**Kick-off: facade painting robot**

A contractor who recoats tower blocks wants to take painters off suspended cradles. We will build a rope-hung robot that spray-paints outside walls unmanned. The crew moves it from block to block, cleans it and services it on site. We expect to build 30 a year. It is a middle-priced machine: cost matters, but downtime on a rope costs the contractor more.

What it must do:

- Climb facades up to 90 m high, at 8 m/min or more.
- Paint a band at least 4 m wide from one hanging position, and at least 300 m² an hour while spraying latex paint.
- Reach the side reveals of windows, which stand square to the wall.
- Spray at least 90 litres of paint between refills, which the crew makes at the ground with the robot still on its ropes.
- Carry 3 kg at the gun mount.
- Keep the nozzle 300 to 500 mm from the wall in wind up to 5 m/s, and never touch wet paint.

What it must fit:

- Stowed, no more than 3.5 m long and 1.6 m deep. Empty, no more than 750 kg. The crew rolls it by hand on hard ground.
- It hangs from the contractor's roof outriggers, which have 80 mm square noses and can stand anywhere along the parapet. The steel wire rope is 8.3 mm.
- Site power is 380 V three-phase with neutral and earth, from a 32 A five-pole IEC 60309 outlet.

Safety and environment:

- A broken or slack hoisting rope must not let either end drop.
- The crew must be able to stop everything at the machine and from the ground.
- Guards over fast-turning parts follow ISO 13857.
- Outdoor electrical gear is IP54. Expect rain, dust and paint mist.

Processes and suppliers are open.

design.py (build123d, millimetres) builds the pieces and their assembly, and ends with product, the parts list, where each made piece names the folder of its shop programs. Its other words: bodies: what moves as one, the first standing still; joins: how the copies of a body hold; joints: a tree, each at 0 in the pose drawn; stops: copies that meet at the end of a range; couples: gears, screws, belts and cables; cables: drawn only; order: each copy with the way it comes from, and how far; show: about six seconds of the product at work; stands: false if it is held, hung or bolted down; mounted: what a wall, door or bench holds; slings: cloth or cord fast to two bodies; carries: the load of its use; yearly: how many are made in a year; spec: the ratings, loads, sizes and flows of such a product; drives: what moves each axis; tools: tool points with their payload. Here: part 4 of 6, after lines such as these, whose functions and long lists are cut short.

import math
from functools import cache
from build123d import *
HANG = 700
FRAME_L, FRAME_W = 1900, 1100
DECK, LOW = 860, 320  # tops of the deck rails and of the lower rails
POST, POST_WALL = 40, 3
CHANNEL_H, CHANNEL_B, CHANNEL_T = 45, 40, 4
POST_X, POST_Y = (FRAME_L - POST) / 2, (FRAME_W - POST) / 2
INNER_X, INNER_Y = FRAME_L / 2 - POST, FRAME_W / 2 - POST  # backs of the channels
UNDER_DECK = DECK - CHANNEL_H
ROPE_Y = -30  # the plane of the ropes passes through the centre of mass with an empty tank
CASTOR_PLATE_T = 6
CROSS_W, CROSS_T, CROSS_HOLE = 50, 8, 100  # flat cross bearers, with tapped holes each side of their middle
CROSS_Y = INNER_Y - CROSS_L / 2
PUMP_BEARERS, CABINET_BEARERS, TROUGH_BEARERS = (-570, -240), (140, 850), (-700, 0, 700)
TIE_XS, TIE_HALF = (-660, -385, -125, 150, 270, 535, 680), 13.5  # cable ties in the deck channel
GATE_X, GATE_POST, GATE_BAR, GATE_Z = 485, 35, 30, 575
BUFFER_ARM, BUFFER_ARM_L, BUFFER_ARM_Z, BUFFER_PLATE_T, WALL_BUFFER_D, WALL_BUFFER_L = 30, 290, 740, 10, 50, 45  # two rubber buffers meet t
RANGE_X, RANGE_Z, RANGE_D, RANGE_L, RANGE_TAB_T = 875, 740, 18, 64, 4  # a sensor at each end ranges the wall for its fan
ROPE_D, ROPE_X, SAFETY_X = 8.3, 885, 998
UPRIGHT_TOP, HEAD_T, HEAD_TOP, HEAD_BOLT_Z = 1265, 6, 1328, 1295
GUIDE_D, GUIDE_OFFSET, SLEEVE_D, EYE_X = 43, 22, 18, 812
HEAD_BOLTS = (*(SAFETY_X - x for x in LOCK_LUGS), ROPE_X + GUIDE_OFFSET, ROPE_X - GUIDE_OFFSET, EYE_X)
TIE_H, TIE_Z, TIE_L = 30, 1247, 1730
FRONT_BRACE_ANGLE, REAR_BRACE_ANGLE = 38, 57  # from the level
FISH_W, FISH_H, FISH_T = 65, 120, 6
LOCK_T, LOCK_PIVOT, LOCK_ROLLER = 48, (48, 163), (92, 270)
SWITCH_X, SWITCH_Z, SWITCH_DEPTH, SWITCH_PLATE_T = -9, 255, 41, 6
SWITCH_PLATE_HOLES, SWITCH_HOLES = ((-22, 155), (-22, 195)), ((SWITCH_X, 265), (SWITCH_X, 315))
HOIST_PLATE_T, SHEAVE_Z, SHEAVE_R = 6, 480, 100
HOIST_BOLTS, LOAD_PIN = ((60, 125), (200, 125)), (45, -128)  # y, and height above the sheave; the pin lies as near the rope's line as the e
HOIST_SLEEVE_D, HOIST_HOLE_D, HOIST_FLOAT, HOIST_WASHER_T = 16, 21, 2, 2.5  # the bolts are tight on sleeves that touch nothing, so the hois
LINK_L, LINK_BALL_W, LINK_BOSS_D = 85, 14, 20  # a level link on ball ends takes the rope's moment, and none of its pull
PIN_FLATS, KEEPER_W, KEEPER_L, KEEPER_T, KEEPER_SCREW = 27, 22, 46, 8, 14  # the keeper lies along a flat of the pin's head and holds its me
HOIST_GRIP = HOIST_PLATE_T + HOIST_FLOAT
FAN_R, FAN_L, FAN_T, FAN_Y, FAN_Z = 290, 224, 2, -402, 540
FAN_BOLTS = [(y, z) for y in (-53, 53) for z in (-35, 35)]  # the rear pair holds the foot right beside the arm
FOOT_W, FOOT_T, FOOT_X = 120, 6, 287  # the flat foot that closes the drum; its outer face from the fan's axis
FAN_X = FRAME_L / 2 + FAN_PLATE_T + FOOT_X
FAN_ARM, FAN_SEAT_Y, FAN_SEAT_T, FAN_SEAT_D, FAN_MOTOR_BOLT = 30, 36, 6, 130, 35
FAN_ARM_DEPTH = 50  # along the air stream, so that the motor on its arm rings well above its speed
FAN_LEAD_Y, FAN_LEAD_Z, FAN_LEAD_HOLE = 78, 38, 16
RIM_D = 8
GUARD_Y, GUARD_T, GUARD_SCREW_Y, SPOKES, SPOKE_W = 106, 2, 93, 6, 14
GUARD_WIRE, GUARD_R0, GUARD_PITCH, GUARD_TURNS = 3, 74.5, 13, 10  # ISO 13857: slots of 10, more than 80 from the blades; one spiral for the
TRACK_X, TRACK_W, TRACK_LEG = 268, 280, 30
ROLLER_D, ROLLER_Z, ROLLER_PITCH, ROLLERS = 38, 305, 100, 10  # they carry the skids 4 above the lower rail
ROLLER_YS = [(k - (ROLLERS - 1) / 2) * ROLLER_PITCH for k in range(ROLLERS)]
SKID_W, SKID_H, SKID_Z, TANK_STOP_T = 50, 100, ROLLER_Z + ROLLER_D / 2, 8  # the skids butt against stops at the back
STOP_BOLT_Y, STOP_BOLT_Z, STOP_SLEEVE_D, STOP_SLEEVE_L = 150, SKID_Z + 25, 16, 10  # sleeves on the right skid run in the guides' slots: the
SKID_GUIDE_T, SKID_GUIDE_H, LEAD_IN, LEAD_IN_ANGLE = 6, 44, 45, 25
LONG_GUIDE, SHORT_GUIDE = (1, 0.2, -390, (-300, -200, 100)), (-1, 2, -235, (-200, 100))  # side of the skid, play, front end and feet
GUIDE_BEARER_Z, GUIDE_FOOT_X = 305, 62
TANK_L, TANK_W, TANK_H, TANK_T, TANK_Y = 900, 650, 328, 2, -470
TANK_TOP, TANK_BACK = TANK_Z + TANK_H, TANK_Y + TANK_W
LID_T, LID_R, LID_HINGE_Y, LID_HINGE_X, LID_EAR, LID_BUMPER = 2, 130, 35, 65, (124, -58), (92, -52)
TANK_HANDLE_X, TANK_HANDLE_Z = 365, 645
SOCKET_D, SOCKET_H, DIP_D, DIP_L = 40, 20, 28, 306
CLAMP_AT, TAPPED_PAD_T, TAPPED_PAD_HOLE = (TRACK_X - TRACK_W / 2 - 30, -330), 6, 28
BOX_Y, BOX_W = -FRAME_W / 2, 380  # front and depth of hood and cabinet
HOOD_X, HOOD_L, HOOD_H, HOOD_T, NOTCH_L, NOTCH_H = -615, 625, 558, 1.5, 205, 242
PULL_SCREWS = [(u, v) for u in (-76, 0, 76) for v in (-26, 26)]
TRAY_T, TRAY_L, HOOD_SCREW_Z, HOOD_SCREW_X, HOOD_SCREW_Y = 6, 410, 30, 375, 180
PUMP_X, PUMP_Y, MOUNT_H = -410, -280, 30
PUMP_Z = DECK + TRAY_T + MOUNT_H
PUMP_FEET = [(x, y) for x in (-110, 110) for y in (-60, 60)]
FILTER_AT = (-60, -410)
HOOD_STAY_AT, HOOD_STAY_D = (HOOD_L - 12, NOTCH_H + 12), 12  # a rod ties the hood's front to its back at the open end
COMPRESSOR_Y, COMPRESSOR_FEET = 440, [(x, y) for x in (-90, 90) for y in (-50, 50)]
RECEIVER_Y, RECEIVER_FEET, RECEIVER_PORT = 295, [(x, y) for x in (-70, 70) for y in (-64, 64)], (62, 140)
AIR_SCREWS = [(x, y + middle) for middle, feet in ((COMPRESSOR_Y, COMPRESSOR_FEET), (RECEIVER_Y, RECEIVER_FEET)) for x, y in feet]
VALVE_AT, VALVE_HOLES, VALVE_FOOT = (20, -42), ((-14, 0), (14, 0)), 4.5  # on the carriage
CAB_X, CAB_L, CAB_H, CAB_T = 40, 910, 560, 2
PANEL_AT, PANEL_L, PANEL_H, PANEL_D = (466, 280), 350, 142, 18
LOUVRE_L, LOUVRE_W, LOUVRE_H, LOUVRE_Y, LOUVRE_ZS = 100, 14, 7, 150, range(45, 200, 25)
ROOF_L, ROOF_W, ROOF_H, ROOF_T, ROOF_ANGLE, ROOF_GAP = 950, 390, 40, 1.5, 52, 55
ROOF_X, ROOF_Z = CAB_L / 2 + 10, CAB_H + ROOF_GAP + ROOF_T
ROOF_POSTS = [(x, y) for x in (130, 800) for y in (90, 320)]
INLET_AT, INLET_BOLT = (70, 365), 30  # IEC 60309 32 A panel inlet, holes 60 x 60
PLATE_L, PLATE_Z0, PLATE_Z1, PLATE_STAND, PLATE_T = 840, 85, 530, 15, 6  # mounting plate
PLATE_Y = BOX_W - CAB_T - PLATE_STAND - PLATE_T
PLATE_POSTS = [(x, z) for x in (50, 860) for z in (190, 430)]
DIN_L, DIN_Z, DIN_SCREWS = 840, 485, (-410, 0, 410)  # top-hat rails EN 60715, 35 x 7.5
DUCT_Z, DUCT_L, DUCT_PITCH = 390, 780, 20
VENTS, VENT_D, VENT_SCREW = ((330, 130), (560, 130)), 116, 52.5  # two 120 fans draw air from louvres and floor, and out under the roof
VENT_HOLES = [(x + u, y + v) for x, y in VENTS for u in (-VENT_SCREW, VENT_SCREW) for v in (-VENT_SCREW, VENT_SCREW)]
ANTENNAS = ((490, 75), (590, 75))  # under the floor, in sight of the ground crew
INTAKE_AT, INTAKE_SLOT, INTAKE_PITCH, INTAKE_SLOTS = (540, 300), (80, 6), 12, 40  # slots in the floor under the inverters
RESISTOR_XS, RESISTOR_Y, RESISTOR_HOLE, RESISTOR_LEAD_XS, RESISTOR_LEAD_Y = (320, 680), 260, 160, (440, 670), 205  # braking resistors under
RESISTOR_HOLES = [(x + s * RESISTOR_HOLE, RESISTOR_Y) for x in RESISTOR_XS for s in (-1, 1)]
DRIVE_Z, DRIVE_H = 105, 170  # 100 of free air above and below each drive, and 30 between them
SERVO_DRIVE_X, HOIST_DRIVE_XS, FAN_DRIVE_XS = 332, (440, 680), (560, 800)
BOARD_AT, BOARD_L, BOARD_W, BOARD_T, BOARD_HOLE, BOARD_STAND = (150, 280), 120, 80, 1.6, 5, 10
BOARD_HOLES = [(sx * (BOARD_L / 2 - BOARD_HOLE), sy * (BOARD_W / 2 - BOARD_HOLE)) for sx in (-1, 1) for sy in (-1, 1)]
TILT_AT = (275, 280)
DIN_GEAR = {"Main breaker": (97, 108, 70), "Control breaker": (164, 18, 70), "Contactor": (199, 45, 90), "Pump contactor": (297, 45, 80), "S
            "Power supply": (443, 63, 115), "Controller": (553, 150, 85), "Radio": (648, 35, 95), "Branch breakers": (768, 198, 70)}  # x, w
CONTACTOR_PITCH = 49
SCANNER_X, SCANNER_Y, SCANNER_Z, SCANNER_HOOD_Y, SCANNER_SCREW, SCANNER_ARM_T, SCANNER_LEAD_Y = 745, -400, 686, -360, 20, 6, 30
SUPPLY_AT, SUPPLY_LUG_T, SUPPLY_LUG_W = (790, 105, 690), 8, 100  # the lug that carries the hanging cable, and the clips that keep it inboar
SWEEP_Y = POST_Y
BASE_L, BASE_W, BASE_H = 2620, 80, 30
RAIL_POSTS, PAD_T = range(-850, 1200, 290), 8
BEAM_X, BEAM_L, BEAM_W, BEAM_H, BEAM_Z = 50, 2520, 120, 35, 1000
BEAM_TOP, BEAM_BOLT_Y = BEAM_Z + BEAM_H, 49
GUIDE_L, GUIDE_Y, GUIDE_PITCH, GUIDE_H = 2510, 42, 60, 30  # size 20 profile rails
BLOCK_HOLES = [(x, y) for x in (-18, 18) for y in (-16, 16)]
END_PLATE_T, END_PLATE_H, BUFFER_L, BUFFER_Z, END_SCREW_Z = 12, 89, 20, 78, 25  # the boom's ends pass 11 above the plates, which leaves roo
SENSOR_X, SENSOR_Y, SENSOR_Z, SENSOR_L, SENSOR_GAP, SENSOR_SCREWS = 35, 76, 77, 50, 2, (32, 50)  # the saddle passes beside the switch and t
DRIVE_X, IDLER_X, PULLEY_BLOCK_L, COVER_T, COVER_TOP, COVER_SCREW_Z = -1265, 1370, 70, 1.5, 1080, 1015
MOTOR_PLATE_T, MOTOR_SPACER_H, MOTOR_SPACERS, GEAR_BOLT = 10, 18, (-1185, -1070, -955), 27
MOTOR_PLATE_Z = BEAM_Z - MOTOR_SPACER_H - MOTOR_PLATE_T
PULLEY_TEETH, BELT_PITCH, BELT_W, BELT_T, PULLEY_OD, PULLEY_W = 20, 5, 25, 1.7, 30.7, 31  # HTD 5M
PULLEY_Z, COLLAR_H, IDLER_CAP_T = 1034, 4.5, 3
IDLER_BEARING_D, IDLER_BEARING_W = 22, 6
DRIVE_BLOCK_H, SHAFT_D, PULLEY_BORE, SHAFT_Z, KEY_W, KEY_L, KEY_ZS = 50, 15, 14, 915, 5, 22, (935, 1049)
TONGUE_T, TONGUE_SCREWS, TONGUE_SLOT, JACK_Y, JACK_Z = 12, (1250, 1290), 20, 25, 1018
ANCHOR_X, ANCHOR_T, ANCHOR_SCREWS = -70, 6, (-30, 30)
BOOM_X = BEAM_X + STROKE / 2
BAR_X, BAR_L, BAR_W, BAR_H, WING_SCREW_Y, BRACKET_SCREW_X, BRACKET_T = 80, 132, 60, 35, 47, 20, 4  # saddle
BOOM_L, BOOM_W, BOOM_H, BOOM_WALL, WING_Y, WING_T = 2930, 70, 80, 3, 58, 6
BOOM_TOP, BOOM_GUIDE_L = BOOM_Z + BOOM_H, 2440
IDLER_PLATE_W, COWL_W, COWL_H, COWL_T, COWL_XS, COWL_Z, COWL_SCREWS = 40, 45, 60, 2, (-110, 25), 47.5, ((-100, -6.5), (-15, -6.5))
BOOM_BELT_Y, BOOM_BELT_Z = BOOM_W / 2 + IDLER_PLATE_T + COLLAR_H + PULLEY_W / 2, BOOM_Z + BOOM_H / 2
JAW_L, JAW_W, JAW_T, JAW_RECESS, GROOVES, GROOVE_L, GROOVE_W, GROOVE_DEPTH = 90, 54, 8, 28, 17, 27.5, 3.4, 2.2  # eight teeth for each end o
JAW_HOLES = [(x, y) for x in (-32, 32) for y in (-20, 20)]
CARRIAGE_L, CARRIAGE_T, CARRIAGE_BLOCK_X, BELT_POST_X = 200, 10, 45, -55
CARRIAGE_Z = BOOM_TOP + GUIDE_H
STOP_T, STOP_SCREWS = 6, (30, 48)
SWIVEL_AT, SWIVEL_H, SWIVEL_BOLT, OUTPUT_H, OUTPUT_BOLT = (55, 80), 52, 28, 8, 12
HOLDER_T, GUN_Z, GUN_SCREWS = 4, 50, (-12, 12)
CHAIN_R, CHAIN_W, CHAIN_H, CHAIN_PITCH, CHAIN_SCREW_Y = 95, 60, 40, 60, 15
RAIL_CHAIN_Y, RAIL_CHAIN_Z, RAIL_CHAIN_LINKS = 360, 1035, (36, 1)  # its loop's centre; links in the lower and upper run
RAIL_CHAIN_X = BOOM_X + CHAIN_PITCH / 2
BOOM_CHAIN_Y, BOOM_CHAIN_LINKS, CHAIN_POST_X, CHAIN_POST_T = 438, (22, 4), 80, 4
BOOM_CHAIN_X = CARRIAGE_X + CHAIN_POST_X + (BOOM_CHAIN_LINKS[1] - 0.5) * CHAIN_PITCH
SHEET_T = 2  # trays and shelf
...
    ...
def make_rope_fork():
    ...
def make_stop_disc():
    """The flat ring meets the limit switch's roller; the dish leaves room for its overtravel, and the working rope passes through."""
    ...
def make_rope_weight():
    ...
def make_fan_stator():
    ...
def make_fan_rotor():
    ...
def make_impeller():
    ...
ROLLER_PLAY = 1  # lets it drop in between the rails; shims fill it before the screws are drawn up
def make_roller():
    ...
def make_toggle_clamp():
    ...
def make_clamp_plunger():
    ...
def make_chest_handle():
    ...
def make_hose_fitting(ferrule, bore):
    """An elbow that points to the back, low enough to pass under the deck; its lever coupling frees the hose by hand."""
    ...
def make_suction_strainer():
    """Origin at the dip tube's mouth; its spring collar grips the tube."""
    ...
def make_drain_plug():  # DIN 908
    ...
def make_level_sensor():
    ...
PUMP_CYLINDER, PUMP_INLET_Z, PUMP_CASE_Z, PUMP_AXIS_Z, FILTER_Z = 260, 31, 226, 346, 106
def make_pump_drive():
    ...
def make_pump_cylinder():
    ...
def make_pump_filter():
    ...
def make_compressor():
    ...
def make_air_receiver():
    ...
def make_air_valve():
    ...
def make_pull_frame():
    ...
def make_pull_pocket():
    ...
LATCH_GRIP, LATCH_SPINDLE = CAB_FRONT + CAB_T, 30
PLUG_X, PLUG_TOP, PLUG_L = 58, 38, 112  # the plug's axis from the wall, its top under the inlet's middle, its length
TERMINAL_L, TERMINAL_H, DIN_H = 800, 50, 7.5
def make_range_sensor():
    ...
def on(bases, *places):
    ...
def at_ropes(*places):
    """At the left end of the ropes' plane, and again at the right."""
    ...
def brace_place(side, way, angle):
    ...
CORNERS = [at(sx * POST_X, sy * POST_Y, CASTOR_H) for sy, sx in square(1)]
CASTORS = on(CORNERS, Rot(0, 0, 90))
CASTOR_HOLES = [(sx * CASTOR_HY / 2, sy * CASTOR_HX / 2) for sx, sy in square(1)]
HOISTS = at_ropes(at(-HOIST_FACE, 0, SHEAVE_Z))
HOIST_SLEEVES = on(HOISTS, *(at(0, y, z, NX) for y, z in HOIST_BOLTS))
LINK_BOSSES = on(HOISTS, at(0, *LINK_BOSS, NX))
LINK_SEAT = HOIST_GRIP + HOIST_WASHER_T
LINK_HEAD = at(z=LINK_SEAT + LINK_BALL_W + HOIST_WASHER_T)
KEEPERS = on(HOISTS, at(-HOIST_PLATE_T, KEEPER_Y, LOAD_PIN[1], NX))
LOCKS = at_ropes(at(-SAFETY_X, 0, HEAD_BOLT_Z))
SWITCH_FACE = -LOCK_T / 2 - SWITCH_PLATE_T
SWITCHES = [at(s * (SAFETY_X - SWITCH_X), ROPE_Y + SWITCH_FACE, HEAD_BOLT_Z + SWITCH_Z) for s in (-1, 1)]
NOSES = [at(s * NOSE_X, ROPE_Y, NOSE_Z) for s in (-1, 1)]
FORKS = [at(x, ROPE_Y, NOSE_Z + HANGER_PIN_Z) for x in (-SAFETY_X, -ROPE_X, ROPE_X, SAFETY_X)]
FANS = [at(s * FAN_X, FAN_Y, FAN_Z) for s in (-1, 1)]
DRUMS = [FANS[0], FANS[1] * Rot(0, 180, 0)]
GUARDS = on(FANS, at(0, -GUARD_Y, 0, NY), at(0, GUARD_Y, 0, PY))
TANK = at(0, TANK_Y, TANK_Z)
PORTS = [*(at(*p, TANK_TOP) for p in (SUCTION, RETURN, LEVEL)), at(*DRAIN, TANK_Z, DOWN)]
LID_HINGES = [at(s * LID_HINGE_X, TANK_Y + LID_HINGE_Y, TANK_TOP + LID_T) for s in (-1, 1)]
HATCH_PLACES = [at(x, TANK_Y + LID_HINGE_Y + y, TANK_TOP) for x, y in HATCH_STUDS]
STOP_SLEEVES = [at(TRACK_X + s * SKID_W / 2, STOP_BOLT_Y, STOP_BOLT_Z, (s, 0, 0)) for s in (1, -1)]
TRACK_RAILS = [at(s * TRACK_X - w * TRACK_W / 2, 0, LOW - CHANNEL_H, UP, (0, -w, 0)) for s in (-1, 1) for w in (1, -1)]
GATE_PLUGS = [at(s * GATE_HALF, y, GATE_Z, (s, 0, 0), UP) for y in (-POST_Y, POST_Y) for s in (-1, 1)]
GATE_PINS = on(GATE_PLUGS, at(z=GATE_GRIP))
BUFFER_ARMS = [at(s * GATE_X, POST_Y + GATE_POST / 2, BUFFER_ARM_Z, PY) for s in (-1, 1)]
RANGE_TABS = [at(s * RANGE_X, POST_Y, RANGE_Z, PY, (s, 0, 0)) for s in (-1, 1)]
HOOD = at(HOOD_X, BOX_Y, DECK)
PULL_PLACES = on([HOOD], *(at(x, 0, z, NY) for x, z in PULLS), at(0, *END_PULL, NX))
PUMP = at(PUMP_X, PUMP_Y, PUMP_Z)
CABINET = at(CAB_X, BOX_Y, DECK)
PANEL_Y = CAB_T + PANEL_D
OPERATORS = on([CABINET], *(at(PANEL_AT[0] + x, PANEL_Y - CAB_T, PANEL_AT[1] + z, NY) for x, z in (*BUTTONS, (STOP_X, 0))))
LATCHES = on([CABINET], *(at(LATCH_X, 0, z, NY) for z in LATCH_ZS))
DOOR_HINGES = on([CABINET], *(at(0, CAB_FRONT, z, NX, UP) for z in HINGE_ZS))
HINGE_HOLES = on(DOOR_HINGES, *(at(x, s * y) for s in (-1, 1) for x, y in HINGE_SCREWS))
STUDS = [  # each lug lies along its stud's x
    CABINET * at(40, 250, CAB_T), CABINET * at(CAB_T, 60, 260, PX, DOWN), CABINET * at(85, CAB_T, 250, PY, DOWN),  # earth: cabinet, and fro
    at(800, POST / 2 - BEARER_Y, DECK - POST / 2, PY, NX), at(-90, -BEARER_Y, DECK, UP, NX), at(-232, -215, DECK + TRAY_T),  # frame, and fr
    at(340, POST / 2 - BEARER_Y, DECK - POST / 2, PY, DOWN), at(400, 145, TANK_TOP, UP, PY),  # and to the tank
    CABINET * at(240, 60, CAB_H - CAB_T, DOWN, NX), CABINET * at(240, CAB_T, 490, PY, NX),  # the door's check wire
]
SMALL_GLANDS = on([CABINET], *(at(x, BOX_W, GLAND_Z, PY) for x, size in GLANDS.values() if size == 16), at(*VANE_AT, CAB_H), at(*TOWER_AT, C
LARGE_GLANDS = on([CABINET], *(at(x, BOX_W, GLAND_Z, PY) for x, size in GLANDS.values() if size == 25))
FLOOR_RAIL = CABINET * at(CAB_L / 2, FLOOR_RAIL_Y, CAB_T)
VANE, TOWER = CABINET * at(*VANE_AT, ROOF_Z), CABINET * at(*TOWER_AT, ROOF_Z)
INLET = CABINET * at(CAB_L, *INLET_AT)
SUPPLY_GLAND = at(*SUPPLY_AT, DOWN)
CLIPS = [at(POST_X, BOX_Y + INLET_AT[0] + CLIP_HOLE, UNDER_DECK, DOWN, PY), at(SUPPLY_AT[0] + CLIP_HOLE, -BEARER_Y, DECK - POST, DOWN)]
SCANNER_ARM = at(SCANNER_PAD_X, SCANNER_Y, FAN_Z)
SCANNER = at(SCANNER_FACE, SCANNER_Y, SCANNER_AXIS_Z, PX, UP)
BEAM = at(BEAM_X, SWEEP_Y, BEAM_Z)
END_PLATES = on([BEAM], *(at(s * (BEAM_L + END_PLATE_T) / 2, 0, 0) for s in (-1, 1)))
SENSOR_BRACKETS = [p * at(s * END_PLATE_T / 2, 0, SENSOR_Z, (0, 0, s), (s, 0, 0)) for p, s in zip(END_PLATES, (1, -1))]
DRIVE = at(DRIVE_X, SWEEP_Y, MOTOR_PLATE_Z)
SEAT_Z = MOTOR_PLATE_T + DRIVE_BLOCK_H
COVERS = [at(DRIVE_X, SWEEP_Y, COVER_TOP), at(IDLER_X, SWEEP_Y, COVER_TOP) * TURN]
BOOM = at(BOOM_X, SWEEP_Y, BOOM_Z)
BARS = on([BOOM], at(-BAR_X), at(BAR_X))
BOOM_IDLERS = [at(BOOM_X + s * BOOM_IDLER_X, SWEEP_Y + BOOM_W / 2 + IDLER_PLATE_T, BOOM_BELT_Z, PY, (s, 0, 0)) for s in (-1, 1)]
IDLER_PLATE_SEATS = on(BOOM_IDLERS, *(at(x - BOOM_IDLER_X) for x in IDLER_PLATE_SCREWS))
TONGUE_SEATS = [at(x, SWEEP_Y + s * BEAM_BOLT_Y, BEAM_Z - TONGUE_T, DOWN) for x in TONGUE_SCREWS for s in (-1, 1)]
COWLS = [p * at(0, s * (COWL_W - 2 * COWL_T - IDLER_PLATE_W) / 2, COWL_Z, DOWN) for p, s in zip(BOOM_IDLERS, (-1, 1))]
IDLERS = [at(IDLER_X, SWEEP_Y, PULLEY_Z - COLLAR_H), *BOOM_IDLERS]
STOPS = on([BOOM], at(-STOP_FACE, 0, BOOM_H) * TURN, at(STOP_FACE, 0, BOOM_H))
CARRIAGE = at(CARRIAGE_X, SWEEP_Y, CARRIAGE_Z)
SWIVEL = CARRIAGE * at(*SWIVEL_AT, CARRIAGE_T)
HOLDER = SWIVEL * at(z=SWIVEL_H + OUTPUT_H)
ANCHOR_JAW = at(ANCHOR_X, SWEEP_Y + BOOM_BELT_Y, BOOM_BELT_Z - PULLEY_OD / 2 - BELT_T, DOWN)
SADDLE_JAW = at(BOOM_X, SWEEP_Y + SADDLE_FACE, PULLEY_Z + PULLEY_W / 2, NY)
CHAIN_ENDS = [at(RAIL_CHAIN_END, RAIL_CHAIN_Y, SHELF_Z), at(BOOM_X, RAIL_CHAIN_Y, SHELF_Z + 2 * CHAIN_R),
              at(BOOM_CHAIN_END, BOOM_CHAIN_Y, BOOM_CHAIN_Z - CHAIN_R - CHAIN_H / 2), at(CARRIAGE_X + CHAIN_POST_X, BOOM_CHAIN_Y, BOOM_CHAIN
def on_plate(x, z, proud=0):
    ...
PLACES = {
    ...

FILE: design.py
    "Gusset": [at(sx * INNER_X, sy * POST_Y, z, up, (-sx, 0, 0)) for z, up in ((LOW, UP), (UNDER_DECK, DOWN)) for sy, sx in square(1)],
    "Upright": at_ropes(at(-POST_X, 0, DECK)),
    "Upright cap": at_ropes(at(-POST_X, 0, UPRIGHT_TOP)),
    "Fish plate": at_ropes(at(-FRAME_L / 2 - FISH_T, 0, DECK - 30)),
    "Tie bar": [at(0, ROPE_Y, TIE_Z)],
    "Head plate": at_ropes(*(at(-POST_X, s * (POST + HEAD_T) / 2, HEAD_BOLT_Z) for s in (-1, 1))),
    "Front brace": [brace_place(-1, -1, FRONT_BRACE_ANGLE)],
    "Rear brace": [brace_place(1, 1, REAR_BRACE_ANGLE)],
    "Supply lug": [at(*SUPPLY_AT)],
    "Rail base": [at(0, SWEEP_Y, DECK + BASE_H / 2)],
    "Rail post": [at(x, SWEEP_Y, DECK + BASE_H) for x in RAIL_POSTS],
    "Rail pad": [at(x, SWEEP_Y, BEAM_Z) for x in RAIL_POSTS],
    "Gate bar": [at(0, y, GATE_Z) for y in (-POST_Y, POST_Y)],
    "Gate plug": GATE_PLUGS,
    "Gate latch": GATE_PINS,
    "Gate pin": GATE_PINS,
    "Wall buffer": on(BUFFER_ARMS, at(z=BUFFER_ARM_L + BUFFER_PLATE_T)),
    "Range sensor": on(RANGE_TABS, at(z=-RANGE_L / 2)),
    "Range nut": on(RANGE_TABS, at(up=DOWN), at(z=RANGE_TAB_T)),
    "Castor plate": CASTORS,
    "Castor fork": CASTORS,
    "Castor wheel": CASTORS,
    "Castor pedal": CASTORS,
    "Castor bolt": on(CORNERS, *(at(x, y, CASTOR_PLATE_T) for x, y in CASTOR_HOLES)),
    "Castor nut": on(CORNERS, *(at(x, y, -CASTOR_PT, DOWN) for x, y in CASTOR_HOLES)),
    "Hoist case": HOISTS,
    "Hoist motor": HOISTS,
    "Hoist sheave": on(HOISTS, at(HOIST_ROPE, SHEAVE_R, 0, PX)),
    "Hoist sleeve": HOIST_SLEEVES,
    "Hoist washer": [*on(HOIST_SLEEVES, at(z=HOIST_GRIP)), *on(LINK_BOSSES + HOIST_SLEEVES[1::2], at(z=LINK_SEAT + LINK_BALL_W))],
    "Hoist bolt": [*on(HOIST_SLEEVES[::2], at(z=LINK_SEAT)), *on(LINK_BOSSES, LINK_HEAD)],
    "Torque link": on(LINK_BOSSES, at(z=LINK_SEAT)),
    "Link bolt": on(HOIST_SLEEVES[1::2], LINK_HEAD),
    "Load pin": on(HOISTS, at(-HOIST_GRIP, *LOAD_PIN, NX, UP)),
    "Pin keeper": KEEPERS,
    "Keeper screw": on(KEEPERS, *(at(0, s * KEEPER_SCREW, KEEPER_T) for s in (-1, 1))),
    "Guide sleeve": at_ropes(*(at(-ROPE_X + s * GUIDE_OFFSET, -POST / 2, HEAD_BOLT_Z, PY) for s in (-1, 1))),
    "Guide roller": at_ropes(*(at(-ROPE_X + s * GUIDE_OFFSET, 0.5 - POST / 2, HEAD_BOLT_Z, PY) for s in (-1, 1))),
    "Eye block": at_ropes(at(-EYE_X, 0, HEAD_BOLT_Z)),
    "Eye bolt": at_ropes(at(-EYE_X, 0, HEAD_TOP)),
    "Lock body": LOCKS,
    "Lock arm": LOCKS,
    "Head bolt": at_ropes(*(at(-x, -POST / 2 - HEAD_T, HEAD_BOLT_Z, NY) for x in HEAD_BOLTS)),
    "Head nut": at_ropes(*(at(-x, POST / 2 + HEAD_T, HEAD_BOLT_Z, PY) for x in HEAD_BOLTS)),
    "Switch plate": [LOCKS[0] * at(0, -LOCK_T / 2), LOCKS[1] * at(0, -SWITCH_FACE)],
    "Switch plate screw": [at(s * (SAFETY_X - x), ROPE_Y + SWITCH_FACE, HEAD_BOLT_Z + z, NY) for s in (-1, 1) for x, z in SWITCH_PLATE_HOLES],
    "Limit switch": SWITCHES,
    "Switch screw": on(SWITCHES, *(at(0, -SWITCH_DEPTH, z - SWITCH_Z, NY) for _, z in SWITCH_HOLES)),
    "Outrigger nose": on(NOSES, at(0, (HANGER_T + NOSE_L) / 2, NOSE / 2)),
    "Rope hanger": NOSES,
    "Rope fork": FORKS,
    "Fork bolt": on(FORKS, at(0, -14, 0, NY)),
    "Fork nut": on(FORKS, at(0, 14, 0, PY)),
    "Stop disc": at_ropes(at(-SAFETY_X, 0, STOP_DISC_Z)),
    "Rope weight": [at(s * SAFETY_X, ROPE_Y, WEIGHT_Z - HANG) for s in (-1, 1)],
    "Fan drum": DRUMS,
    "Fan foot": on(DRUMS, at(FOOT_X)),
    "Fan arm": on(DRUMS, at(0, FAN_SEAT_Y + FAN_SEAT_T + FAN_ARM_DEPTH / 2)),
    "Fan seat": on(FANS, at(0, FAN_SEAT_Y)),
    "Fan rim": on(FANS, *(at(0, s * (FAN_L - RIM_D) / 2, 0, PY) for s in (-1, 1))),
    "Fan foot screw": on(DRUMS, *(at(FOOT_X - FOOT_T, y, z, NX) for y, z in FAN_BOLTS)),
    "Fan stator": FANS,
    "Fan rotor": FANS,
    "Impeller": FANS,
    "Fan motor screw": on(FANS, *(at(x, FAN_SEAT_Y + FAN_SEAT_T, z, PY) for x, z in square(FAN_MOTOR_BOLT))),
    "Fan grommet": [at(s * (FAN_X - FOOT_X + FOOT_T), FAN_Y + FAN_LEAD_Y, FAN_Z + FAN_LEAD_Z, (s, 0, 0)) for s in (-1, 1)],
    "Fan plug": [at(s * (FAN_X - FOOT_X), FAN_Y + FAN_LEAD_Y, FAN_Z - FAN_LEAD_Z, (-s, 0, 0)) for s in (-1, 1)],  # its flange lies outside, so that a finger can't push it in
    "Guard star": GUARDS,
    "Guard spiral": on(GUARDS, at(z=GUARD_T + GUARD_WIRE / 2)),
    "Guard nut": on(GUARDS, *(Rot(0, 0, a) * at(GUARD_TAB - GUARD_T, 0, GUARD_SCREW_Y - GUARD_Y, NX) for a in SPOKE_ANGLES)),
    "Guard screw": on(FANS, *(Rot(0, a, 0) * at(FAN_R, s * GUARD_SCREW_Y, 0, PX) for a in SPOKE_ANGLES for s in (-1, 1))),
    "Roller": [at(s * (TRACK_X + ROLLER_PLAY / 2), y, ROLLER_Z) for s in (-1, 1) for y in ROLLER_YS],
    "Roller shim": [at(s * (TRACK_X - TRACK_W / 2 + CHANNEL_T), y, ROLLER_Z, (s, 0, 0)) for s in (-1, 1) for y in ROLLER_YS],
    "Roller screw": on(TRACK_RAILS, *(at(x, 0, ROLLER_Z - LOW + CHANNEL_H, NY) for x in ROLLER_YS)),
    "Long skid guide": [at(TRACK_X, 0, GUIDE_BEARER_Z)],
    "Short skid guide": [at(TRACK_X, 0, GUIDE_BEARER_Z)],
    "Skid guide screw": [at(TRACK_X + side * GUIDE_FOOT_X, y, GUIDE_BEARER_Z + SKID_GUIDE_T) for side, _, _, feet in (LONG_GUIDE, SHORT_GUIDE) for y in feet],
    "Tank shell": [TANK],
    "Tank end": on([TANK], *(at(s * (TANK_L - TANK_T) / 2) for s in (-1, 1))),
    "Tank baffle": on([TANK], at(TANK_L / 4)),
    "Tank top": on([TANK], at(z=TANK_H)),
    "Tank spout": on([TANK], at(z=TANK_H)),
    "Tank socket": PORTS,
    "Dip tube": PORTS[:1],
    "Skid": [at(s * TRACK_X, TANK_Y + TANK_W / 2, SKID_Z + SKID_H / 2) for s in (-1, 1)],
    "Chest handle": [at(s * TANK_HANDLE_X, TANK_Y, TANK_HANDLE_Z) for s in (-1, 1)],
    "Hatch stud": HATCH_PLACES,
    "Lid plate": [at(0, TANK_Y + LID_HINGE_Y, TANK_TOP)],
    "Hatch nut": on(HATCH_PLACES, at(z=LID_T, along=PY)),
    "Lid": [at(0, TANK_Y, TANK_TOP)],
    "Lid bumper": [at(LID_BUMPER[0], TANK_Y + LID_BUMPER[1], TANK_TOP + LID_T)],
    "Lid hinge leaf": LID_HINGES,
    "Lid hinge flap": LID_HINGES,
    "Suction fitting": on(PORTS[:1], at(z=SOCKET_H)),
    "Return fitting": on(PORTS[1:2], at(z=SOCKET_H)),
    "Suction strainer": on(PORTS[:1], at(z=-DIP_L)),
    "Drain plug": on(PORTS[3:], at(z=SOCKET_H)),
    "Level sensor": on(PORTS[2:3], at(z=SOCKET_H)),
    "Stop sleeve": STOP_SLEEVES,
    "Tank bolt": on(STOP_SLEEVES[:1], at(z=STOP_SLEEVE_L)),
    "Tank nut": on(STOP_SLEEVES[1:], at(z=STOP_SLEEVE_L)),
    "Toggle clamp": [at(*CLAMP_AT, LOW)],
    "Clamp plunger": [at(*CLAMP_AT, LOW)],
    "Clamp screw": [at(CLAMP_AT[0], CLAMP_AT[1] + s * TAPPED_PAD_HOLE, LOW + 4) for s in (-1, 1)],
    "Pump tray": [HOOD],
    "Tray screw": [at(x, -CROSS_Y + s * CROSS_HOLE, DECK + TRAY_T) for x in PUMP_BEARERS for s in (-1, 1)],
    "Deck screw": [*(at(x, -CROSS_Y + s * CROSS_HOLE, DECK + CAB_T) for x in CABINET_BEARERS for s in (-1, 1)), *(at(x, CROSS_Y + CROSS_HOLE, DECK + SHEET_T) for x in TROUGH_BEARERS)],
    "Rubber mount": on([PUMP], *(at(x, y, -MOUNT_H) for x, y in PUMP_FEET)),
    "Mount nut": on([PUMP], *(at(x, y, -MOUNT_H - TRAY_T, DOWN) for x, y in PUMP_FEET)),
    "Pump drive": [PUMP],
    "Pump cylinder": on([PUMP], at(PUMP_CYLINDER)),
    "Pump filter": [at(*FILTER_AT, PUMP_Z)],
    "Pump nut": on([PUMP], *(at(x, y, 6) for x, y in PUMP_FEET)),
    "Compressor": [at(0, COMPRESSOR_Y, LOW)],
    "Air receiver": [at(0, RECEIVER_Y, LOW)],
    "Compressor screw": [at(x, y, LOW + 4) for x, y in AIR_SCREWS],
    "Air valve": on([CARRIAGE], at(*VALVE_AT, CARRIAGE_T)),
    "Valve screw": on([CARRIAGE], *(at(VALVE_AT[0] + x, VALVE_AT[1] + y, CARRIAGE_T + VALVE_FOOT) for x, y in VALVE_HOLES)),
    "Hood front": [HOOD],
    "Hood back": [HOOD],
    "Hood stay": on([HOOD], at(HOOD_STAY_AT[0], HOOD_T, HOOD_STAY_AT[1], PY)),
    "Stay screw": on([HOOD], *(at(HOOD_STAY_AT[0], y, HOOD_STAY_AT[1], way) for y, way in ((0, NY), (BOX_W, PY)))),
    "Pull frame": PULL_PLACES,
    "Pull pocket": PULL_PLACES,
    "Pull screw": on(PULL_PLACES, *(at(x, y, 2) for x, y in PULL_SCREWS)),
    "Hood screw": on([HOOD], at(HOOD_SCREW_X, 0, HOOD_SCREW_Z, NY), at(0, HOOD_SCREW_Y, HOOD_SCREW_Z, NX), at(HOOD_SCREW_X, BOX_W, HOOD_SCREW_Z, PY)),
    "Cabinet shell": [CABINET],
    "Louvre wall": [CABINET],
    "Cabinet floor": [CABINET],
    "Cabinet top": on([CABINET], at(z=CAB_H)),
    "Vent collar": on([CABINET], *(at(x, y, CAB_H) for x, y in VENTS)),
    "Small gland": SMALL_GLANDS,
    "Small gland nut": [*on(SMALL_GLANDS, at(z=-CAB_T, up=DOWN)), *on([VANE, TOWER], at(z=-ROOF_T, up=DOWN))],
    "Large gland": LARGE_GLANDS,
    "Large gland nut": on(LARGE_GLANDS, at(z=-CAB_T, up=DOWN)),
    "Plate standoff": on([CABINET], *(at(x, BOX_W - CAB_T, z, NY) for x, z in PLATE_POSTS)),
    "Roof standoff": on([CABINET], *(at(x, y, CAB_H) for x, y in ROOF_POSTS)),
    "Standoff screw": on([CABINET], *(at(x, BOX_W, z, PY) for x, z in PLATE_POSTS), *(at(x, y, CAB_H - CAB_T, DOWN) for x, y in ROOF_POSTS)),
    "Vent fan": on([CABINET], *(at(x, y, CAB_H - CAB_T, DOWN) for x, y in VENTS)),
    "Vent screw": on([CABINET], *(at(x, y, CAB_H) for x, y in VENT_HOLES)),
    "Louvre mat": on([CABINET], at(CAB_T, LOUVRE_Y, (LOUVRE_ZS[0] + LOUVRE_ZS[-1]) / 2, PX)),
    "Floor mat": on([CABINET], at(*INTAKE_AT, CAB_T)),
    "Outlet mat": on([CABINET], *(at(x, y, CAB_H) for x, y in VENTS)),
    "Braking resistor": on([CABINET], *(at(x, RESISTOR_Y, CAB_H) for x in RESISTOR_XS)),
    "Resistor nut": on([CABINET], *(at(x, y, CAB_H - CAB_T, DOWN) for x, y in RESISTOR_HOLES)),
    "Resistor screw": on([CABINET], *(at(x, y, CAB_H + 3) for x, y in RESISTOR_HOLES)),
    "Resistor grommet": on([CABINET], *(at(x, RESISTOR_LEAD_Y, CAB_H) for x in RESISTOR_LEAD_XS)),
    "Weld stud": STUDS,
    "Earth lug": on(STUDS[:8], at(z=1)),
    "Wire eye": on(STUDS[8:], at(z=1)),
    "Stud nut": on(STUDS, at(z=2)),
    "Mounting plate": on([CABINET], at(0, PLATE_Y)),
    "Plate screw": [on_plate(x, z) for x, z in PLATE_POSTS],
    "DIN rail": [FLOOR_RAIL, on_plate(CAB_L / 2, DIN_Z)],
    "DIN screw": [*(FLOOR_RAIL * at(x, 0, 1) for x in DIN_SCREWS[::2]), *(on_plate(x, z, 1) for x, z in DIN_HOLES)],
    "DIN nut": [FLOOR_RAIL * at(x, 0, -CAB_T, DOWN) for x in DIN_SCREWS[::2]],
    "Terminal row": [FLOOR_RAIL * at(z=DIN_H)],
    "Main breaker": [on_plate(DIN_GEAR["Main breaker"][0], DIN_Z, DIN_H)],
    "Control breaker": [on_plate(DIN_GEAR["Control breaker"][0], DIN_Z, DIN_H)],
    "Contactor": [on_plate(DIN_GEAR["Contactor"][0] + k * CONTACTOR_PITCH, DIN_Z, DIN_H) for k in range(2)],
    "Pump contactor": [on_plate(DIN_GEAR["Pump contactor"][0], DIN_Z, DIN_H)],
    "Safety relay": [on_plate(DIN_GEAR["Safety relay"][0], DIN_Z, DIN_H)],
    "Stop receiver": [on_plate(DIN_GEAR["Stop receiver"][0], DIN_Z, DIN_H)],
    "Power supply": [on_plate(DIN_GEAR["Power supply"][0], DIN_Z, DIN_H)],
    "Controller": [on_plate(DIN_GEAR["Controller"][0], DIN_Z, DIN_H)],
    "Radio": [on_plate(DIN_GEAR["Radio"][0], DIN_Z, DIN_H)],
    "Branch breakers": [on_plate(DIN_GEAR["Branch breakers"][0], DIN_Z, DIN_H)],
    "Wiring duct": [on_plate(CAB_L / 2, DUCT_Z)],
    "Hoist inverter": [on_plate(x, DRIVE_Z) for x in HOIST_DRIVE_XS],
    "Fan inverter": [on_plate(x, DRIVE_Z) for x in FAN_DRIVE_XS],
    "Servo drive": [on_plate(SERVO_DRIVE_X, DRIVE_Z)],
    "Inclinometer": [on_plate(*TILT_AT)],
    "Gear screw": [on_plate(x, z, 3) for x, z in DUCT_HOLES + DRIVE_HOLES + TILT_HOLES],
    "Board standoff": [on_plate(BOARD_AT[0] + x, BOARD_AT[1] + z) for x, z in BOARD_HOLES],
    "Interface board": [on_plate(*BOARD_AT, BOARD_STAND)],
    "Board screw": [on_plate(BOARD_AT[0] + x, BOARD_AT[1] + z, BOARD_STAND + BOARD_T) for x, z in BOARD_HOLES],
    "Antenna": on([CABINET], *(at(x, y, 0, DOWN) for x, y in ANTENNAS)),
    "Antenna nut": on([CABINET], *(at(x, y, CAB_T) for x, y in ANTENNAS)),
    "Inlet": [INLET],
    "Plug": on([INLET], at(PLUG_X, 0, -PLUG_TOP)),
    "Inlet screw": on([INLET], *(at(6, y, z, PX) for y, z in square(INLET_BOLT))),
    "Inlet nut": on([INLET], *(at(-CAB_T, y, z, NX) for y, z in square(INLET_BOLT))),
    "Site plug": [at(SUPPLY_AT[0], SUPPLY_AT[1] + 200 + PLUG_L, 33 - HANG, PY)],
    "Supply gland": [SUPPLY_GLAND],
    "Supply gland nut": [SUPPLY_GLAND * at(z=-SUPPLY_LUG_T, up=DOWN)],
    "Clip stud": CLIPS,
    "Cable clip": on(CLIPS, at(z=1)),
    "Clip nut": on(CLIPS, at(z=3)),
    "Roof": on([CABINET], at(ROOF_X, BOX_W / 2, ROOF_Z)),
    "Roof screw": on([CABINET], *(at(x, y, ROOF_Z) for x, y in ROOF_POSTS)),
    "Anemometer": [VANE],
    "Anemometer cups": [VANE],
    "Tower stem": [TOWER],
    "Tower lens": [TOWER],
    "Door": on([CABINET], at(CAB_L / 2, 0, CAB_H / 2, NY)),
    "Button panel": on([CABINET], at(PANEL_AT[0], PANEL_Y, PANEL_AT[1], PY)),
    "Door seal": on([CABINET], at(CAB_L / 2, CAB_T, CAB_H / 2, NY)),
    "Button body": OPERATORS[:12],
    "Red cap": OPERATORS[:1],
    "Yellow cap": OPERATORS[1:2],
    "Green cap": [OPERATORS[k] for k in (2, 9, 10, 11)],
    "White cap": [OPERATORS[k] for k in (4, 5, 7, 8)],
    "Selector knob": OPERATORS[3:4],
    "Key barrel": OPERATORS[6:7],
    "Stop body": OPERATORS[12:],
    "Stop head": OPERATORS[12:],
    "Button nut": on(OPERATORS, at(z=-CAB_T, up=DOWN)),
    "Latch": LATCHES,
    "Latch back": LATCHES,
    "Latch cam": on(LATCHES, at(0, LATCH_SPINDLE)),
    "Door hinge leaf": DOOR_HINGES,
    "Door hinge flap": DOOR_HINGES,
    "Hinge nut": on(HINGE_HOLES, at(z=-CAB_T, up=DOWN)),
    "Hinge screw": on(HINGE_HOLES, at(z=2)),
    "Scanner arm": [SCANNER_ARM],
    "Scanner hood": [at(SCANNER_X, SCANNER_HOOD_Y, SCANNER_Z)],
    "Scanner bracket": [at(SCANNER_X, SCANNER_Y, SCANNER_Z - HOOD_T)],
    "Scanner grommet": [at(SCANNER_X, SCANNER_HOOD_Y + SCANNER_LEAD_Y, SCANNER_Z)],
    "Scanner": [SCANNER],
    "Scanner screw": [*(at(SCANNER_X + s * SCANNER_SCREW, SCANNER_Y, SCANNER_Z + SCANNER_ARM_T) for s in (-1, 1)), *(SCANNER * at(s * SCANNER_SCREW, 0, BRACKET_T) for s in (-1, 1))],
    "Scanner arm screw": on([SCANNER_ARM], *(at(-SCANNER_ARM_T, 0, s * TAPPED_PAD_HOLE, NX) for s in (-1, 1))),
    "Cable tie": [at(x, -INNER_Y, DECK - CHANNEL_H / 2) for x in TIE_XS],
    "Drip tray": [at(z=DECK)],
    "Trough bracket": [at(x, RAIL_CHAIN_Y, DECK + SHEET_T) for x in TROUGH_BRACKETS],
    "Trough screw": [at(x, RAIL_CHAIN_Y + s * 30, DECK, DOWN) for x in TROUGH_BRACKETS for s in (-1, 1)],
    "Chain shelf": [at(0, RAIL_CHAIN_Y, SHELF_Z)],
    "Shelf screw": [at(x, RAIL_CHAIN_Y, SHELF_Z) for x in TROUGH_BRACKETS],
    "Chain guide": [at(0, RAIL_CHAIN_Y - CHAIN_W / 2 - 10, TROUGH_TOP)],
    "Chain guide screw": [at(x, RAIL_CHAIN_Y - CHAIN_W / 2 - 10, TROUGH_TOP + 6) for x in TROUGH_BRACKETS],
    "Rail beam": [BEAM],
    "Beam screw": [at(x, SWEEP_Y, BEAM_TOP) for x in RAIL_POSTS],
    "Guide rail": on([BEAM], at(0, -GUIDE_Y, BEAM_H), at(0, GUIDE_Y, BEAM_H)),
    "Guide screw": on([BEAM], *(at(x, s * GUIDE_Y, BEAM_H + 9) for s in (-1, 1) for x in spread(GUIDE_L, GUIDE_PITCH))),
    "Saddle block": on(BARS, *(at(0, s * GUIDE_Y, -BAR_H - GUIDE_H) for s in (-1, 1))),
    "Rail end plate": END_PLATES,
    "End plate screw": [p * at(s * END_PLATE_T / 2, w * BEAM_BOLT_Y, END_SCREW_Z, (s, 0, 0)) for p, s in zip(END_PLATES, (-1, 1)) for w in (-1, 1)],
    "Rail buffer": [p * at(-s * END_PLATE_T / 2, 0, BUFFER_Z, (-s, 0, 0)) for p, s in zip(END_PLATES, (-1, 1))],
    "Sensor bracket": SENSOR_BRACKETS,
    "Sensor screw": on(SENSOR_BRACKETS, *(at(BRACKET_T, y, 0, PX) for y in SENSOR_SCREWS)),
    "Proximity switch": on(SENSOR_BRACKETS, at(SENSOR_X, BAR_L / 2 + SENSOR_GAP, 0, PY)),
    "Sensor nut": on(SENSOR_BRACKETS, at(SENSOR_X, SENSOR_Y, 0, NY), at(SENSOR_X, SENSOR_Y + BRACKET_T, 0, PY)),
    "Motor plate": [DRIVE],
    "Motor spacer": [at(x, SWEEP_Y + s * BEAM_BOLT_Y, BEAM_Z - MOTOR_SPACER_H) for x in MOTOR_SPACERS for s in (-1, 1)],

    "Motor plate screw": [at(x, SWEEP_Y + s * BEAM_BOLT_Y, MOTOR_PLATE_Z, DOWN) for x in MOTOR_SPACERS for s in (-1, 1)],
    "Sweep gearbox": [DRIVE],
    "Sweep motor": [DRIVE],
    "Sweep output": [DRIVE],
    "Drive block": on([DRIVE], at(z=SEAT_Z)),
    "Gearbox screw": on([DRIVE], *(at(x, y, SEAT_Z) for x, y in square(GEAR_BOLT))),
    "Drive bearing outer": on([DRIVE], at(z=SEAT_Z - 9)),
    "Drive bearing inner": on([DRIVE], at(z=SEAT_Z - 9)),
    "Drive shaft": on([DRIVE], at(z=SEAT_Z)),
    "Key": [at(DRIVE_X + d / 2 - 3, SWEEP_Y, z) for d, z in zip((SHAFT_D, PULLEY_BORE), KEY_ZS)],
    "Drive pulley": [at(DRIVE_X, SWEEP_Y, PULLEY_Z)],
    "Pulley washer": [at(DRIVE_X, SWEEP_Y, PULLEY_Z + PULLEY_W)],
    "Pulley screw": [at(DRIVE_X, SWEEP_Y, PULLEY_Z + PULLEY_W + 1.5)],
    "Idler block": [at(IDLER_X, SWEEP_Y, BEAM_Z)],
    "Tongue washer": TONGUE_SEATS,
    "Tongue screw": on(TONGUE_SEATS, at(z=SLOT_WASHER_T)),
    "Jack screw": [at(BEAM_X + BEAM_L / 2 + END_PLATE_T + 90, SWEEP_Y + s * JACK_Y, JACK_Z, PX) for s in (-1, 1)],
    "Idler pulley": on(IDLERS, at(z=COLLAR_H)),
    "Idler bearing outer": on(IDLERS, at(z=COLLAR_H), at(z=COLLAR_H + PULLEY_W - IDLER_BEARING_W)),
    "Idler bearing inner": on(IDLERS, at(z=COLLAR_H), at(z=COLLAR_H + PULLEY_W - IDLER_BEARING_W)),
    "Idler spacer": on(IDLERS, at(z=COLLAR_H + IDLER_BEARING_W)),
    "Idler axle": IDLERS,
    "Idler cap": on(IDLERS, at(z=COLLAR_H + PULLEY_W)),
    "Idler cap screw": on(IDLERS, at(z=COLLAR_H + PULLEY_W + IDLER_CAP_T)),
    "Rail belt": [at((DRIVE_X + IDLER_X) / 2, SWEEP_Y, PULLEY_Z + PULLEY_W / 2)],
    "Pulley cover": COVERS,
    "Cover screw": on(COVERS, *(at(0, s * (BEAM_W / 2 + COVER_T), COVER_SCREW_Z - COVER_TOP, (0, s, 0)) for s in (-1, 1))),
    "Belt anchor": [at(ANCHOR_X, SWEEP_Y, BEAM_Z)],
    "Anchor screw": [at(ANCHOR_X + x, SWEEP_Y + BEAM_BOLT_Y, BEAM_Z - ANCHOR_T, DOWN) for x in ANCHOR_SCREWS],
    "Anchor jaw": [ANCHOR_JAW],
    "Anchor jaw screw": on([ANCHOR_JAW], *(at(x, y, -JAW_T, DOWN) for x, y in JAW_HOLES)),
    "Saddle bar": BARS,
    "Saddle screw": on(BARS, *(at(x, s * GUIDE_Y + y, -10) for s in (-1, 1) for x, y in BLOCK_HOLES)),
    "Saddle bracket": [BOOM],
    "Saddle jaw": [SADDLE_JAW],
    "Saddle jaw screw": on([SADDLE_JAW], *(at(x, y, BRACKET_T) for x, y in JAW_HOLES if y > 0)),
    "Boom": [BOOM],
    "Wing screw": on(BARS, *(at(0, s * WING_SCREW_Y, WING_T) for s in (-1, 1))),
    "Chain arm": on([BOOM], at(z=WING_T)),
    "Bracket screw": on([BOOM], *(at(s * BRACKET_SCREW_X, -WING_SCREW_Y, WING_T + BRACKET_T) for s in (-1, 1))),
    "Bracket nut": on([BOOM], *(at(s * BRACKET_SCREW_X, -WING_SCREW_Y, -BRACKET_T, DOWN) for s in (-1, 1))),
    "Boom guide rail": on([BOOM], at(z=BOOM_H)),
    "Boom guide screw": on([BOOM], *(at(x, 0, BOOM_H + 9) for x in spread(BOOM_GUIDE_L, GUIDE_PITCH))),
    "Carriage block": on([CARRIAGE], *(at(s * CARRIAGE_BLOCK_X, 0, -GUIDE_H) for s in (-1, 1))),
    "Idler plate": BOOM_IDLERS,
    "Idler plate washer": IDLER_PLATE_SEATS,
    "Idler plate screw": on(IDLER_PLATE_SEATS, at(z=SLOT_WASHER_T)),
    "Idler cowl": COWLS,
    "Cowl screw": [p * at(x, s * COWL_W / 2, COWL_Z - z, (0, s, 0)) for p, s in zip(COWLS, (-1, 1)) for x, z in COWL_SCREWS],
    "Boom belt": [at(BOOM_X, SWEEP_Y + BOOM_BELT_Y, BOOM_BELT_Z, PY)],
    "Carriage stop": STOPS,
    "Stop screw": on(STOPS, *(at(x, 0, STOP_T) for x in STOP_SCREWS)),
    "Carriage buffer": on(STOPS, at(0, 0, CARRIAGE_Z + CARRIAGE_T / 2 - BOOM_TOP, NX)),
    "Boom tray": on([BOOM], at(z=WING_T)),
    "Boom tray screw": on([BOOM], *(at(x, -WING_SCREW_Y, WING_T + SHEET_T) for x in BOOM_TRAY_SCREWS)),
    "Carriage plate": [CARRIAGE],
    "Carriage washer": on([CARRIAGE], *(at(s * CARRIAGE_BLOCK_X + x, y, CARRIAGE_T) for s in (-1, 1) for x, y in BLOCK_HOLES)),
    "Carriage screw": on([CARRIAGE], *(at(s * CARRIAGE_BLOCK_X + x, y, CARRIAGE_T + 1) for s in (-1, 1) for x, y in BLOCK_HOLES)),
    "Belt post": on([CARRIAGE], at(BELT_POST_X, BOOM_BELT_Y)),
    "Carriage jaw": on([CARRIAGE], at(BELT_POST_X, BOOM_BELT_Y, -BELT_POST_H)),
    "Belt post screw": on([CARRIAGE], *(at(BELT_POST_X + x, BOOM_BELT_Y + y, CARRIAGE_T) for x, y in JAW_HOLES)),
    "Chain post": on([CARRIAGE], at(CHAIN_POST_X, 0, CARRIAGE_T)),
    "Chain post screw": on([CARRIAGE], *(at(x, y, CARRIAGE_T + CHAIN_POST_T) for x, y in CHAIN_POST_SCREWS)),
    "Rail chain": [at(RAIL_CHAIN_X, RAIL_CHAIN_Y, RAIL_CHAIN_Z)],
    "Boom chain": [at(BOOM_CHAIN_X, BOOM_CHAIN_Y, BOOM_CHAIN_Z)],
    "Chain screw": on(CHAIN_ENDS, at(0, -CHAIN_SCREW_Y, 4), at(0, CHAIN_SCREW_Y, 4)),
    "Chain nut": [p * at(0, s * CHAIN_SCREW_Y, -t, DOWN) for p, t in zip(CHAIN_ENDS, (SHEET_T, BRACKET_T, SHEET_T, CHAIN_POST_T)) for s in (-1, 1)],
    "Swivel case": [SWIVEL],
    "Swivel output": on([SWIVEL], at(z=SWIVEL_H)),
    "Swivel screw": on([SWIVEL], *(at(x, y, SWIVEL_H) for x, y in square(SWIVEL_BOLT))),
    "Gun holder": [HOLDER],
    "Holder screw": on([HOLDER], *(at(x, y, HOLDER_T) for x, y in square(OUTPUT_BOLT))),
    "Gun": on([HOLDER], at(z=GUN_Z)),
    "Tip guard": on([HOLDER], at(z=GUN_Z)),
    "Gun screw": on([HOLDER], *(at(32, y, GUN_Z, PX) for y in GUN_SCREWS)),
}


def placed(name, piece):
    return [Pos(0, 0, HANG) * place * piece for place in PLACES[name]]


if __name__ == "__main__":
    assembly = Compound(children=[
        *placed("Castor pad", make_castor_pad()),  # Castor pad
        *placed("Corner post", make_corner_post()),  # Corner post
        *placed("Lower rail", make_lower_rail()),  # Lower rail
        *placed("Lower end rail", make_lower_end_rail()),  # Lower end rail
        *placed("End post", make_end_post()),  # End post
        *placed("Gate post", make_gate_post()),  # Gate post
        *placed("Gate rest", make_gate_rest()),  # Gate rest
        *placed("Buffer arm", make_buffer_arm()),  # Buffer arm
        *placed("Buffer plate", make_buffer_plate()),  # Buffer plate
        *placed("Range tab", make_range_tab()),  # Range tab
        *placed("Side rod", make_side_rod()),  # Side rod
        *placed("Fan rail", make_fan_rail()),  # Fan rail
        *placed("Fan plate", make_fan_plate()),  # Fan plate
        *placed("Hoist plate", make_hoist_plate()),  # Hoist plate
        *placed("Link boss", make_link_boss()),  # Link boss
        *placed("Track rail", make_track_rail()),  # Track rail
        *placed("Tank stop", make_tank_stop()),  # Tank stop
        *placed("Guide bearer", make_guide_bearer()),  # Guide bearer
        *placed("Air tray", make_air_tray()),  # Air tray
        *placed("Tapped pad", make_tapped_pad()),  # Tapped pad
        *placed("Deck rail", make_deck_rail()),  # Deck rail
        *placed("Deck end rail", make_deck_end_rail()),  # Deck end rail
        *placed("Long bearer", make_long_bearer()),  # Long bearer
        *placed("Cross bearer", make_cross_bearer()),  # Cross bearer
        *placed("Gusset", make_gusset()),  # Gusset
        *placed("Upright", make_upright()),  # Upright
        *placed("Upright cap", make_upright_cap()),  # Upright cap
        *placed("Fish plate", make_fish_plate()),  # Fish plate
        *placed("Tie bar", make_tie_bar()),  # Tie bar
        *placed("Head plate", make_head_plate()),  # Head plate
        *placed("Front brace", make_front_brace()),  # Front brace
        *placed("Rear brace", make_rear_brace()),  # Rear brace
        *placed("Supply lug", make_supply_lug()),  # Supply lug
        *placed("Rail base", make_rail_base()),  # Rail base
        *placed("Rail post", make_rail_post()),  # Rail post
        *placed("Rail pad", make_rail_pad()),  # Rail pad
        *placed("Gate bar", make_gate_bar()),  # Gate bar
        *placed("Gate plug", make_gate_plug()),  # Gate plug
        *placed("Gate latch", make_gate_latch()),  # Gate latch
        *placed("Gate pin", make_gate_pin()),  # Gate pin
        *placed("Wall buffer", make_wall_buffer()),  # Wall buffer
        *placed("Range sensor", make_range_sensor()),  # Range sensor
        *placed("Range nut", make_gland_nut(RANGE_D)),  # Range nut
        *placed("Castor plate", make_castor_plate()),  # Castor plate
        *placed("Castor fork", make_castor_fork()),  # Castor fork
        *placed("Castor wheel", make_castor_wheel()),  # Castor wheel
        *placed("Castor pedal", make_castor_pedal()),  # Castor pedal
        *placed("Castor bolt", make_hex_bolt(8, 20)),  # Castor bolt
        *placed("Castor nut", make_lock_nut(8)),  # Castor nut
        *placed("Hoist case", make_hoist_case()),  # Hoist case
        *placed("Hoist motor", make_hoist_motor()),  # Hoist motor
        *placed("Hoist sheave", make_hoist_sheave()),  # Hoist sheave
        *placed("Hoist sleeve", make_hoist_sleeve()),  # Hoist sleeve
        *placed("Hoist washer", make_ring(30, 10.5, HOIST_WASHER_T)),  # Hoist washer
        *placed("Hoist bolt", make_hex_bolt(10, 25)),  # Hoist bolt
        *placed("Torque link", make_torque_link()),  # Torque link
        *placed("Link bolt", make_hex_bolt(10, 45)),  # Link bolt
        *placed("Load pin", make_load_pin()),  # Load pin
        *placed("Pin keeper", make_pin_keeper()),  # Pin keeper
        *placed("Keeper screw", make_cap_screw(4, 12)),  # Keeper screw
        *placed("Guide sleeve", make_guide_sleeve()),  # Guide sleeve
        *placed("Guide roller", make_guide_roller()),  # Guide roller
        *placed("Eye block", make_eye_block()),  # Eye block
        *placed("Eye bolt", make_eye_bolt()),  # Eye bolt
        *placed("Lock body", make_lock_body()),  # Lock body
        *placed("Lock arm", make_lock_arm()),  # Lock arm
        *placed("Head bolt", make_hex_bolt(12, 70)),  # Head bolt
        *placed("Head nut", make_lock_nut(12)),  # Head nut
        *placed("Switch plate", make_switch_plate()),  # Switch plate
        *placed("Switch plate screw", make_button_screw(6, 16)),  # Switch plate screw
        *placed("Limit switch", make_limit_switch()),  # Limit switch
        *placed("Switch screw", make_cap_screw(5, 50)),  # Switch screw
        *placed("Outrigger nose", make_outrigger_nose()),  # Outrigger nose
        *placed("Rope hanger", make_rope_hanger()),  # Rope hanger
        *placed("Rope fork", make_rope_fork()),  # Rope fork
        *placed("Fork bolt", make_hex_bolt(16, 50)),  # Fork bolt
        *placed("Fork nut", make_lock_nut(16)),  # Fork nut
        *placed("Stop disc", make_stop_disc()),  # Stop disc
        *placed("Rope weight", make_rope_weight()),  # Rope weight
        *placed("Fan drum", make_fan_drum()),  # Fan drum
        *placed("Fan foot", make_fan_foot()),  # Fan foot
        *placed("Fan arm", make_fan_arm()),  # Fan arm
        *placed("Fan seat", make_fan_seat()),  # Fan seat
        *placed("Fan rim", make_fan_rim()),  # Fan rim
        *placed("Fan foot screw", make_button_screw(8, 16)),  # Fan foot screw
        *placed("Fan stator", make_fan_stator()),  # Fan stator
        *placed("Fan rotor", make_fan_rotor()),  # Fan rotor
        *placed("Impeller", make_impeller()),  # Impeller
        *placed("Fan motor screw", make_cap_screw(6, 16)),  # Fan motor screw
        *placed("Fan grommet", make_grommet(FAN_LEAD_HOLE, 11.4, FOOT_T)),  # Fan grommet
        *placed("Fan plug", make_grommet(FAN_LEAD_HOLE, 0, FOOT_T)),  # Fan plug
        *placed("Guard star", make_guard_star()),  # Guard star
        *placed("Guard spiral", make_guard_spiral()),  # Guard spiral
        *placed("Guard nut", make_clinch_nut()),  # Guard nut
        *placed("Guard screw", make_button_screw(4, 8)),  # Guard screw
        *placed("Roller", make_roller()),  # Roller
        *placed("Roller shim", make_ring(14, 8.1, ROLLER_PLAY)),  # Roller shim
        *placed("Roller screw", make_button_screw(8, 16)),  # Roller screw
        *placed("Long skid guide", make_skid_guide(*LONG_GUIDE)),  # Long skid guide
        *placed("Short skid guide", make_skid_guide(*SHORT_GUIDE)),  # Short skid guide
        *placed("Skid guide screw", make_cap_screw(8, 16)),  # Skid guide screw
        *placed("Tank shell", make_tank_shell()),  # Tank shell
        *placed("Tank end", make_tank_end()),  # Tank end
        *placed("Tank baffle", make_tank_baffle()),  # Tank baffle
        *placed("Tank top", make_tank_top()),  # Tank top
        *placed("Tank spout", make_tank_spout()),  # Tank spout
        *placed("Tank socket", make_tank_socket()),  # Tank socket
        *placed("Dip tube", make_dip_tube()),  # Dip tube
        *placed("Skid", make_skid()),  # Skid
        *placed("Chest handle", make_chest_handle()),  # Chest handle
        *placed("Hatch stud", make_weld_stud()),  # Hatch stud
        *placed("Lid plate", make_lid_plate()),  # Lid plate
        *placed("Hatch nut", make_wing_nut()),  # Hatch nut
        *placed("Lid", make_lid()),  # Lid
        *placed("Lid bumper", make_lid_bumper()),  # Lid bumper
        *placed("Lid hinge leaf", make_hinge_leaf()),  # Lid hinge leaf
        *placed("Lid hinge flap", make_hinge_flap()),  # Lid hinge flap
        *placed("Suction fitting", make_hose_fitting(30, 16)),  # Suction fitting
        *placed("Return fitting", make_hose_fitting(14, 5)),  # Return fitting
        *placed("Suction strainer", make_suction_strainer()),  # Suction strainer
        *placed("Drain plug", make_drain_plug()),  # Drain plug
        *placed("Level sensor", make_level_sensor()),  # Level sensor
        *placed("Stop sleeve", make_stop_sleeve()),  # Stop sleeve
        *placed("Tank bolt", make_hex_bolt(10, 90)),  # Tank bolt
        *placed("Tank nut", make_lock_nut(10)),  # Tank nut
        *placed("Toggle clamp", make_toggle_clamp()),  # Toggle clamp
        *placed("Clamp plunger", make_clamp_plunger()),  # Clamp plunger
        *placed("Clamp screw", make_cap_screw(5, 10)),  # Clamp screw
        *placed("Pump tray", make_pump_tray()),  # Pump tray
        *placed("Tray screw", make_button_screw(8, 16)),  # Tray screw
        *placed("Deck screw", make_button_screw(8, 12)),  # Deck screw
        *placed("Rubber mount", make_rubber_mount()),  # Rubber mount
        *placed("Mount nut", make_lock_nut(8)),  # Mount nut
        *placed("Pump drive", make_pump_drive()),  # Pump drive
        *placed("Pump cylinder", make_pump_cylinder()),  # Pump cylinder
        *placed("Pump filter", make_pump_filter()),  # Pump filter
        *placed("Pump nut", make_lock_nut(8)),  # Pump nut
        *placed("Compressor", make_compressor()),  # Compressor
        *placed("Air receiver", make_air_receiver()),  # Air receiver
        *placed("Compressor screw", make_cap_screw(6, 10)),  # Compressor screw
        *placed("Air valve", make_air_valve()),  # Air valve
        *placed("Valve screw", make_cap_screw(4, 10)),  # Valve screw
        *placed("Hood front", make_hood_front()),  # Hood front
        *placed("Hood back", make_hood_back()),  # Hood back
        *placed("Hood stay", make_hood_stay()),  # Hood stay
        *placed("Stay screw", make_button_screw(6, 8)),  # Stay screw
        *placed("Pull frame", make_pull_frame()),  # Pull frame
        *placed("Pull pocket", make_pull_pocket()),  # Pull pocket
        *placed("Pull screw", make_tapping_screw()),  # Pull screw
        *placed("Hood screw", make_button_screw(6, 8)),  # Hood screw
        *placed("Cabinet shell", make_cabinet_shell()),  # Cabinet shell
        *placed("Louvre wall", make_louvre_wall()),  # Louvre wall
        *placed("Cabinet floor", make_cabinet_floor()),  # Cabinet floor
        *placed("Cabinet top", make_cabinet_top()),  # Cabinet top
        *placed("Vent collar", make_vent_collar()),  # Vent collar
        *placed("Small gland", make_gland(16, 9)),  # Small gland
        *placed("Small gland nut", make_gland_nut(16)),  # Small gland nut
        *placed("Large gland", make_gland(25, 15)),  # Large gland
        *placed("Large gland nut", make_gland_nut(25)),  # Large gland nut
        *placed("Plate standoff", make_standoff(6, 10, PLATE_STAND)),  # Plate standoff
        *placed("Roof standoff", make_standoff(6, 13, ROOF_GAP)),  # Roof standoff
        *placed("Standoff screw", make_button_screw(6, 8)),  # Standoff screw
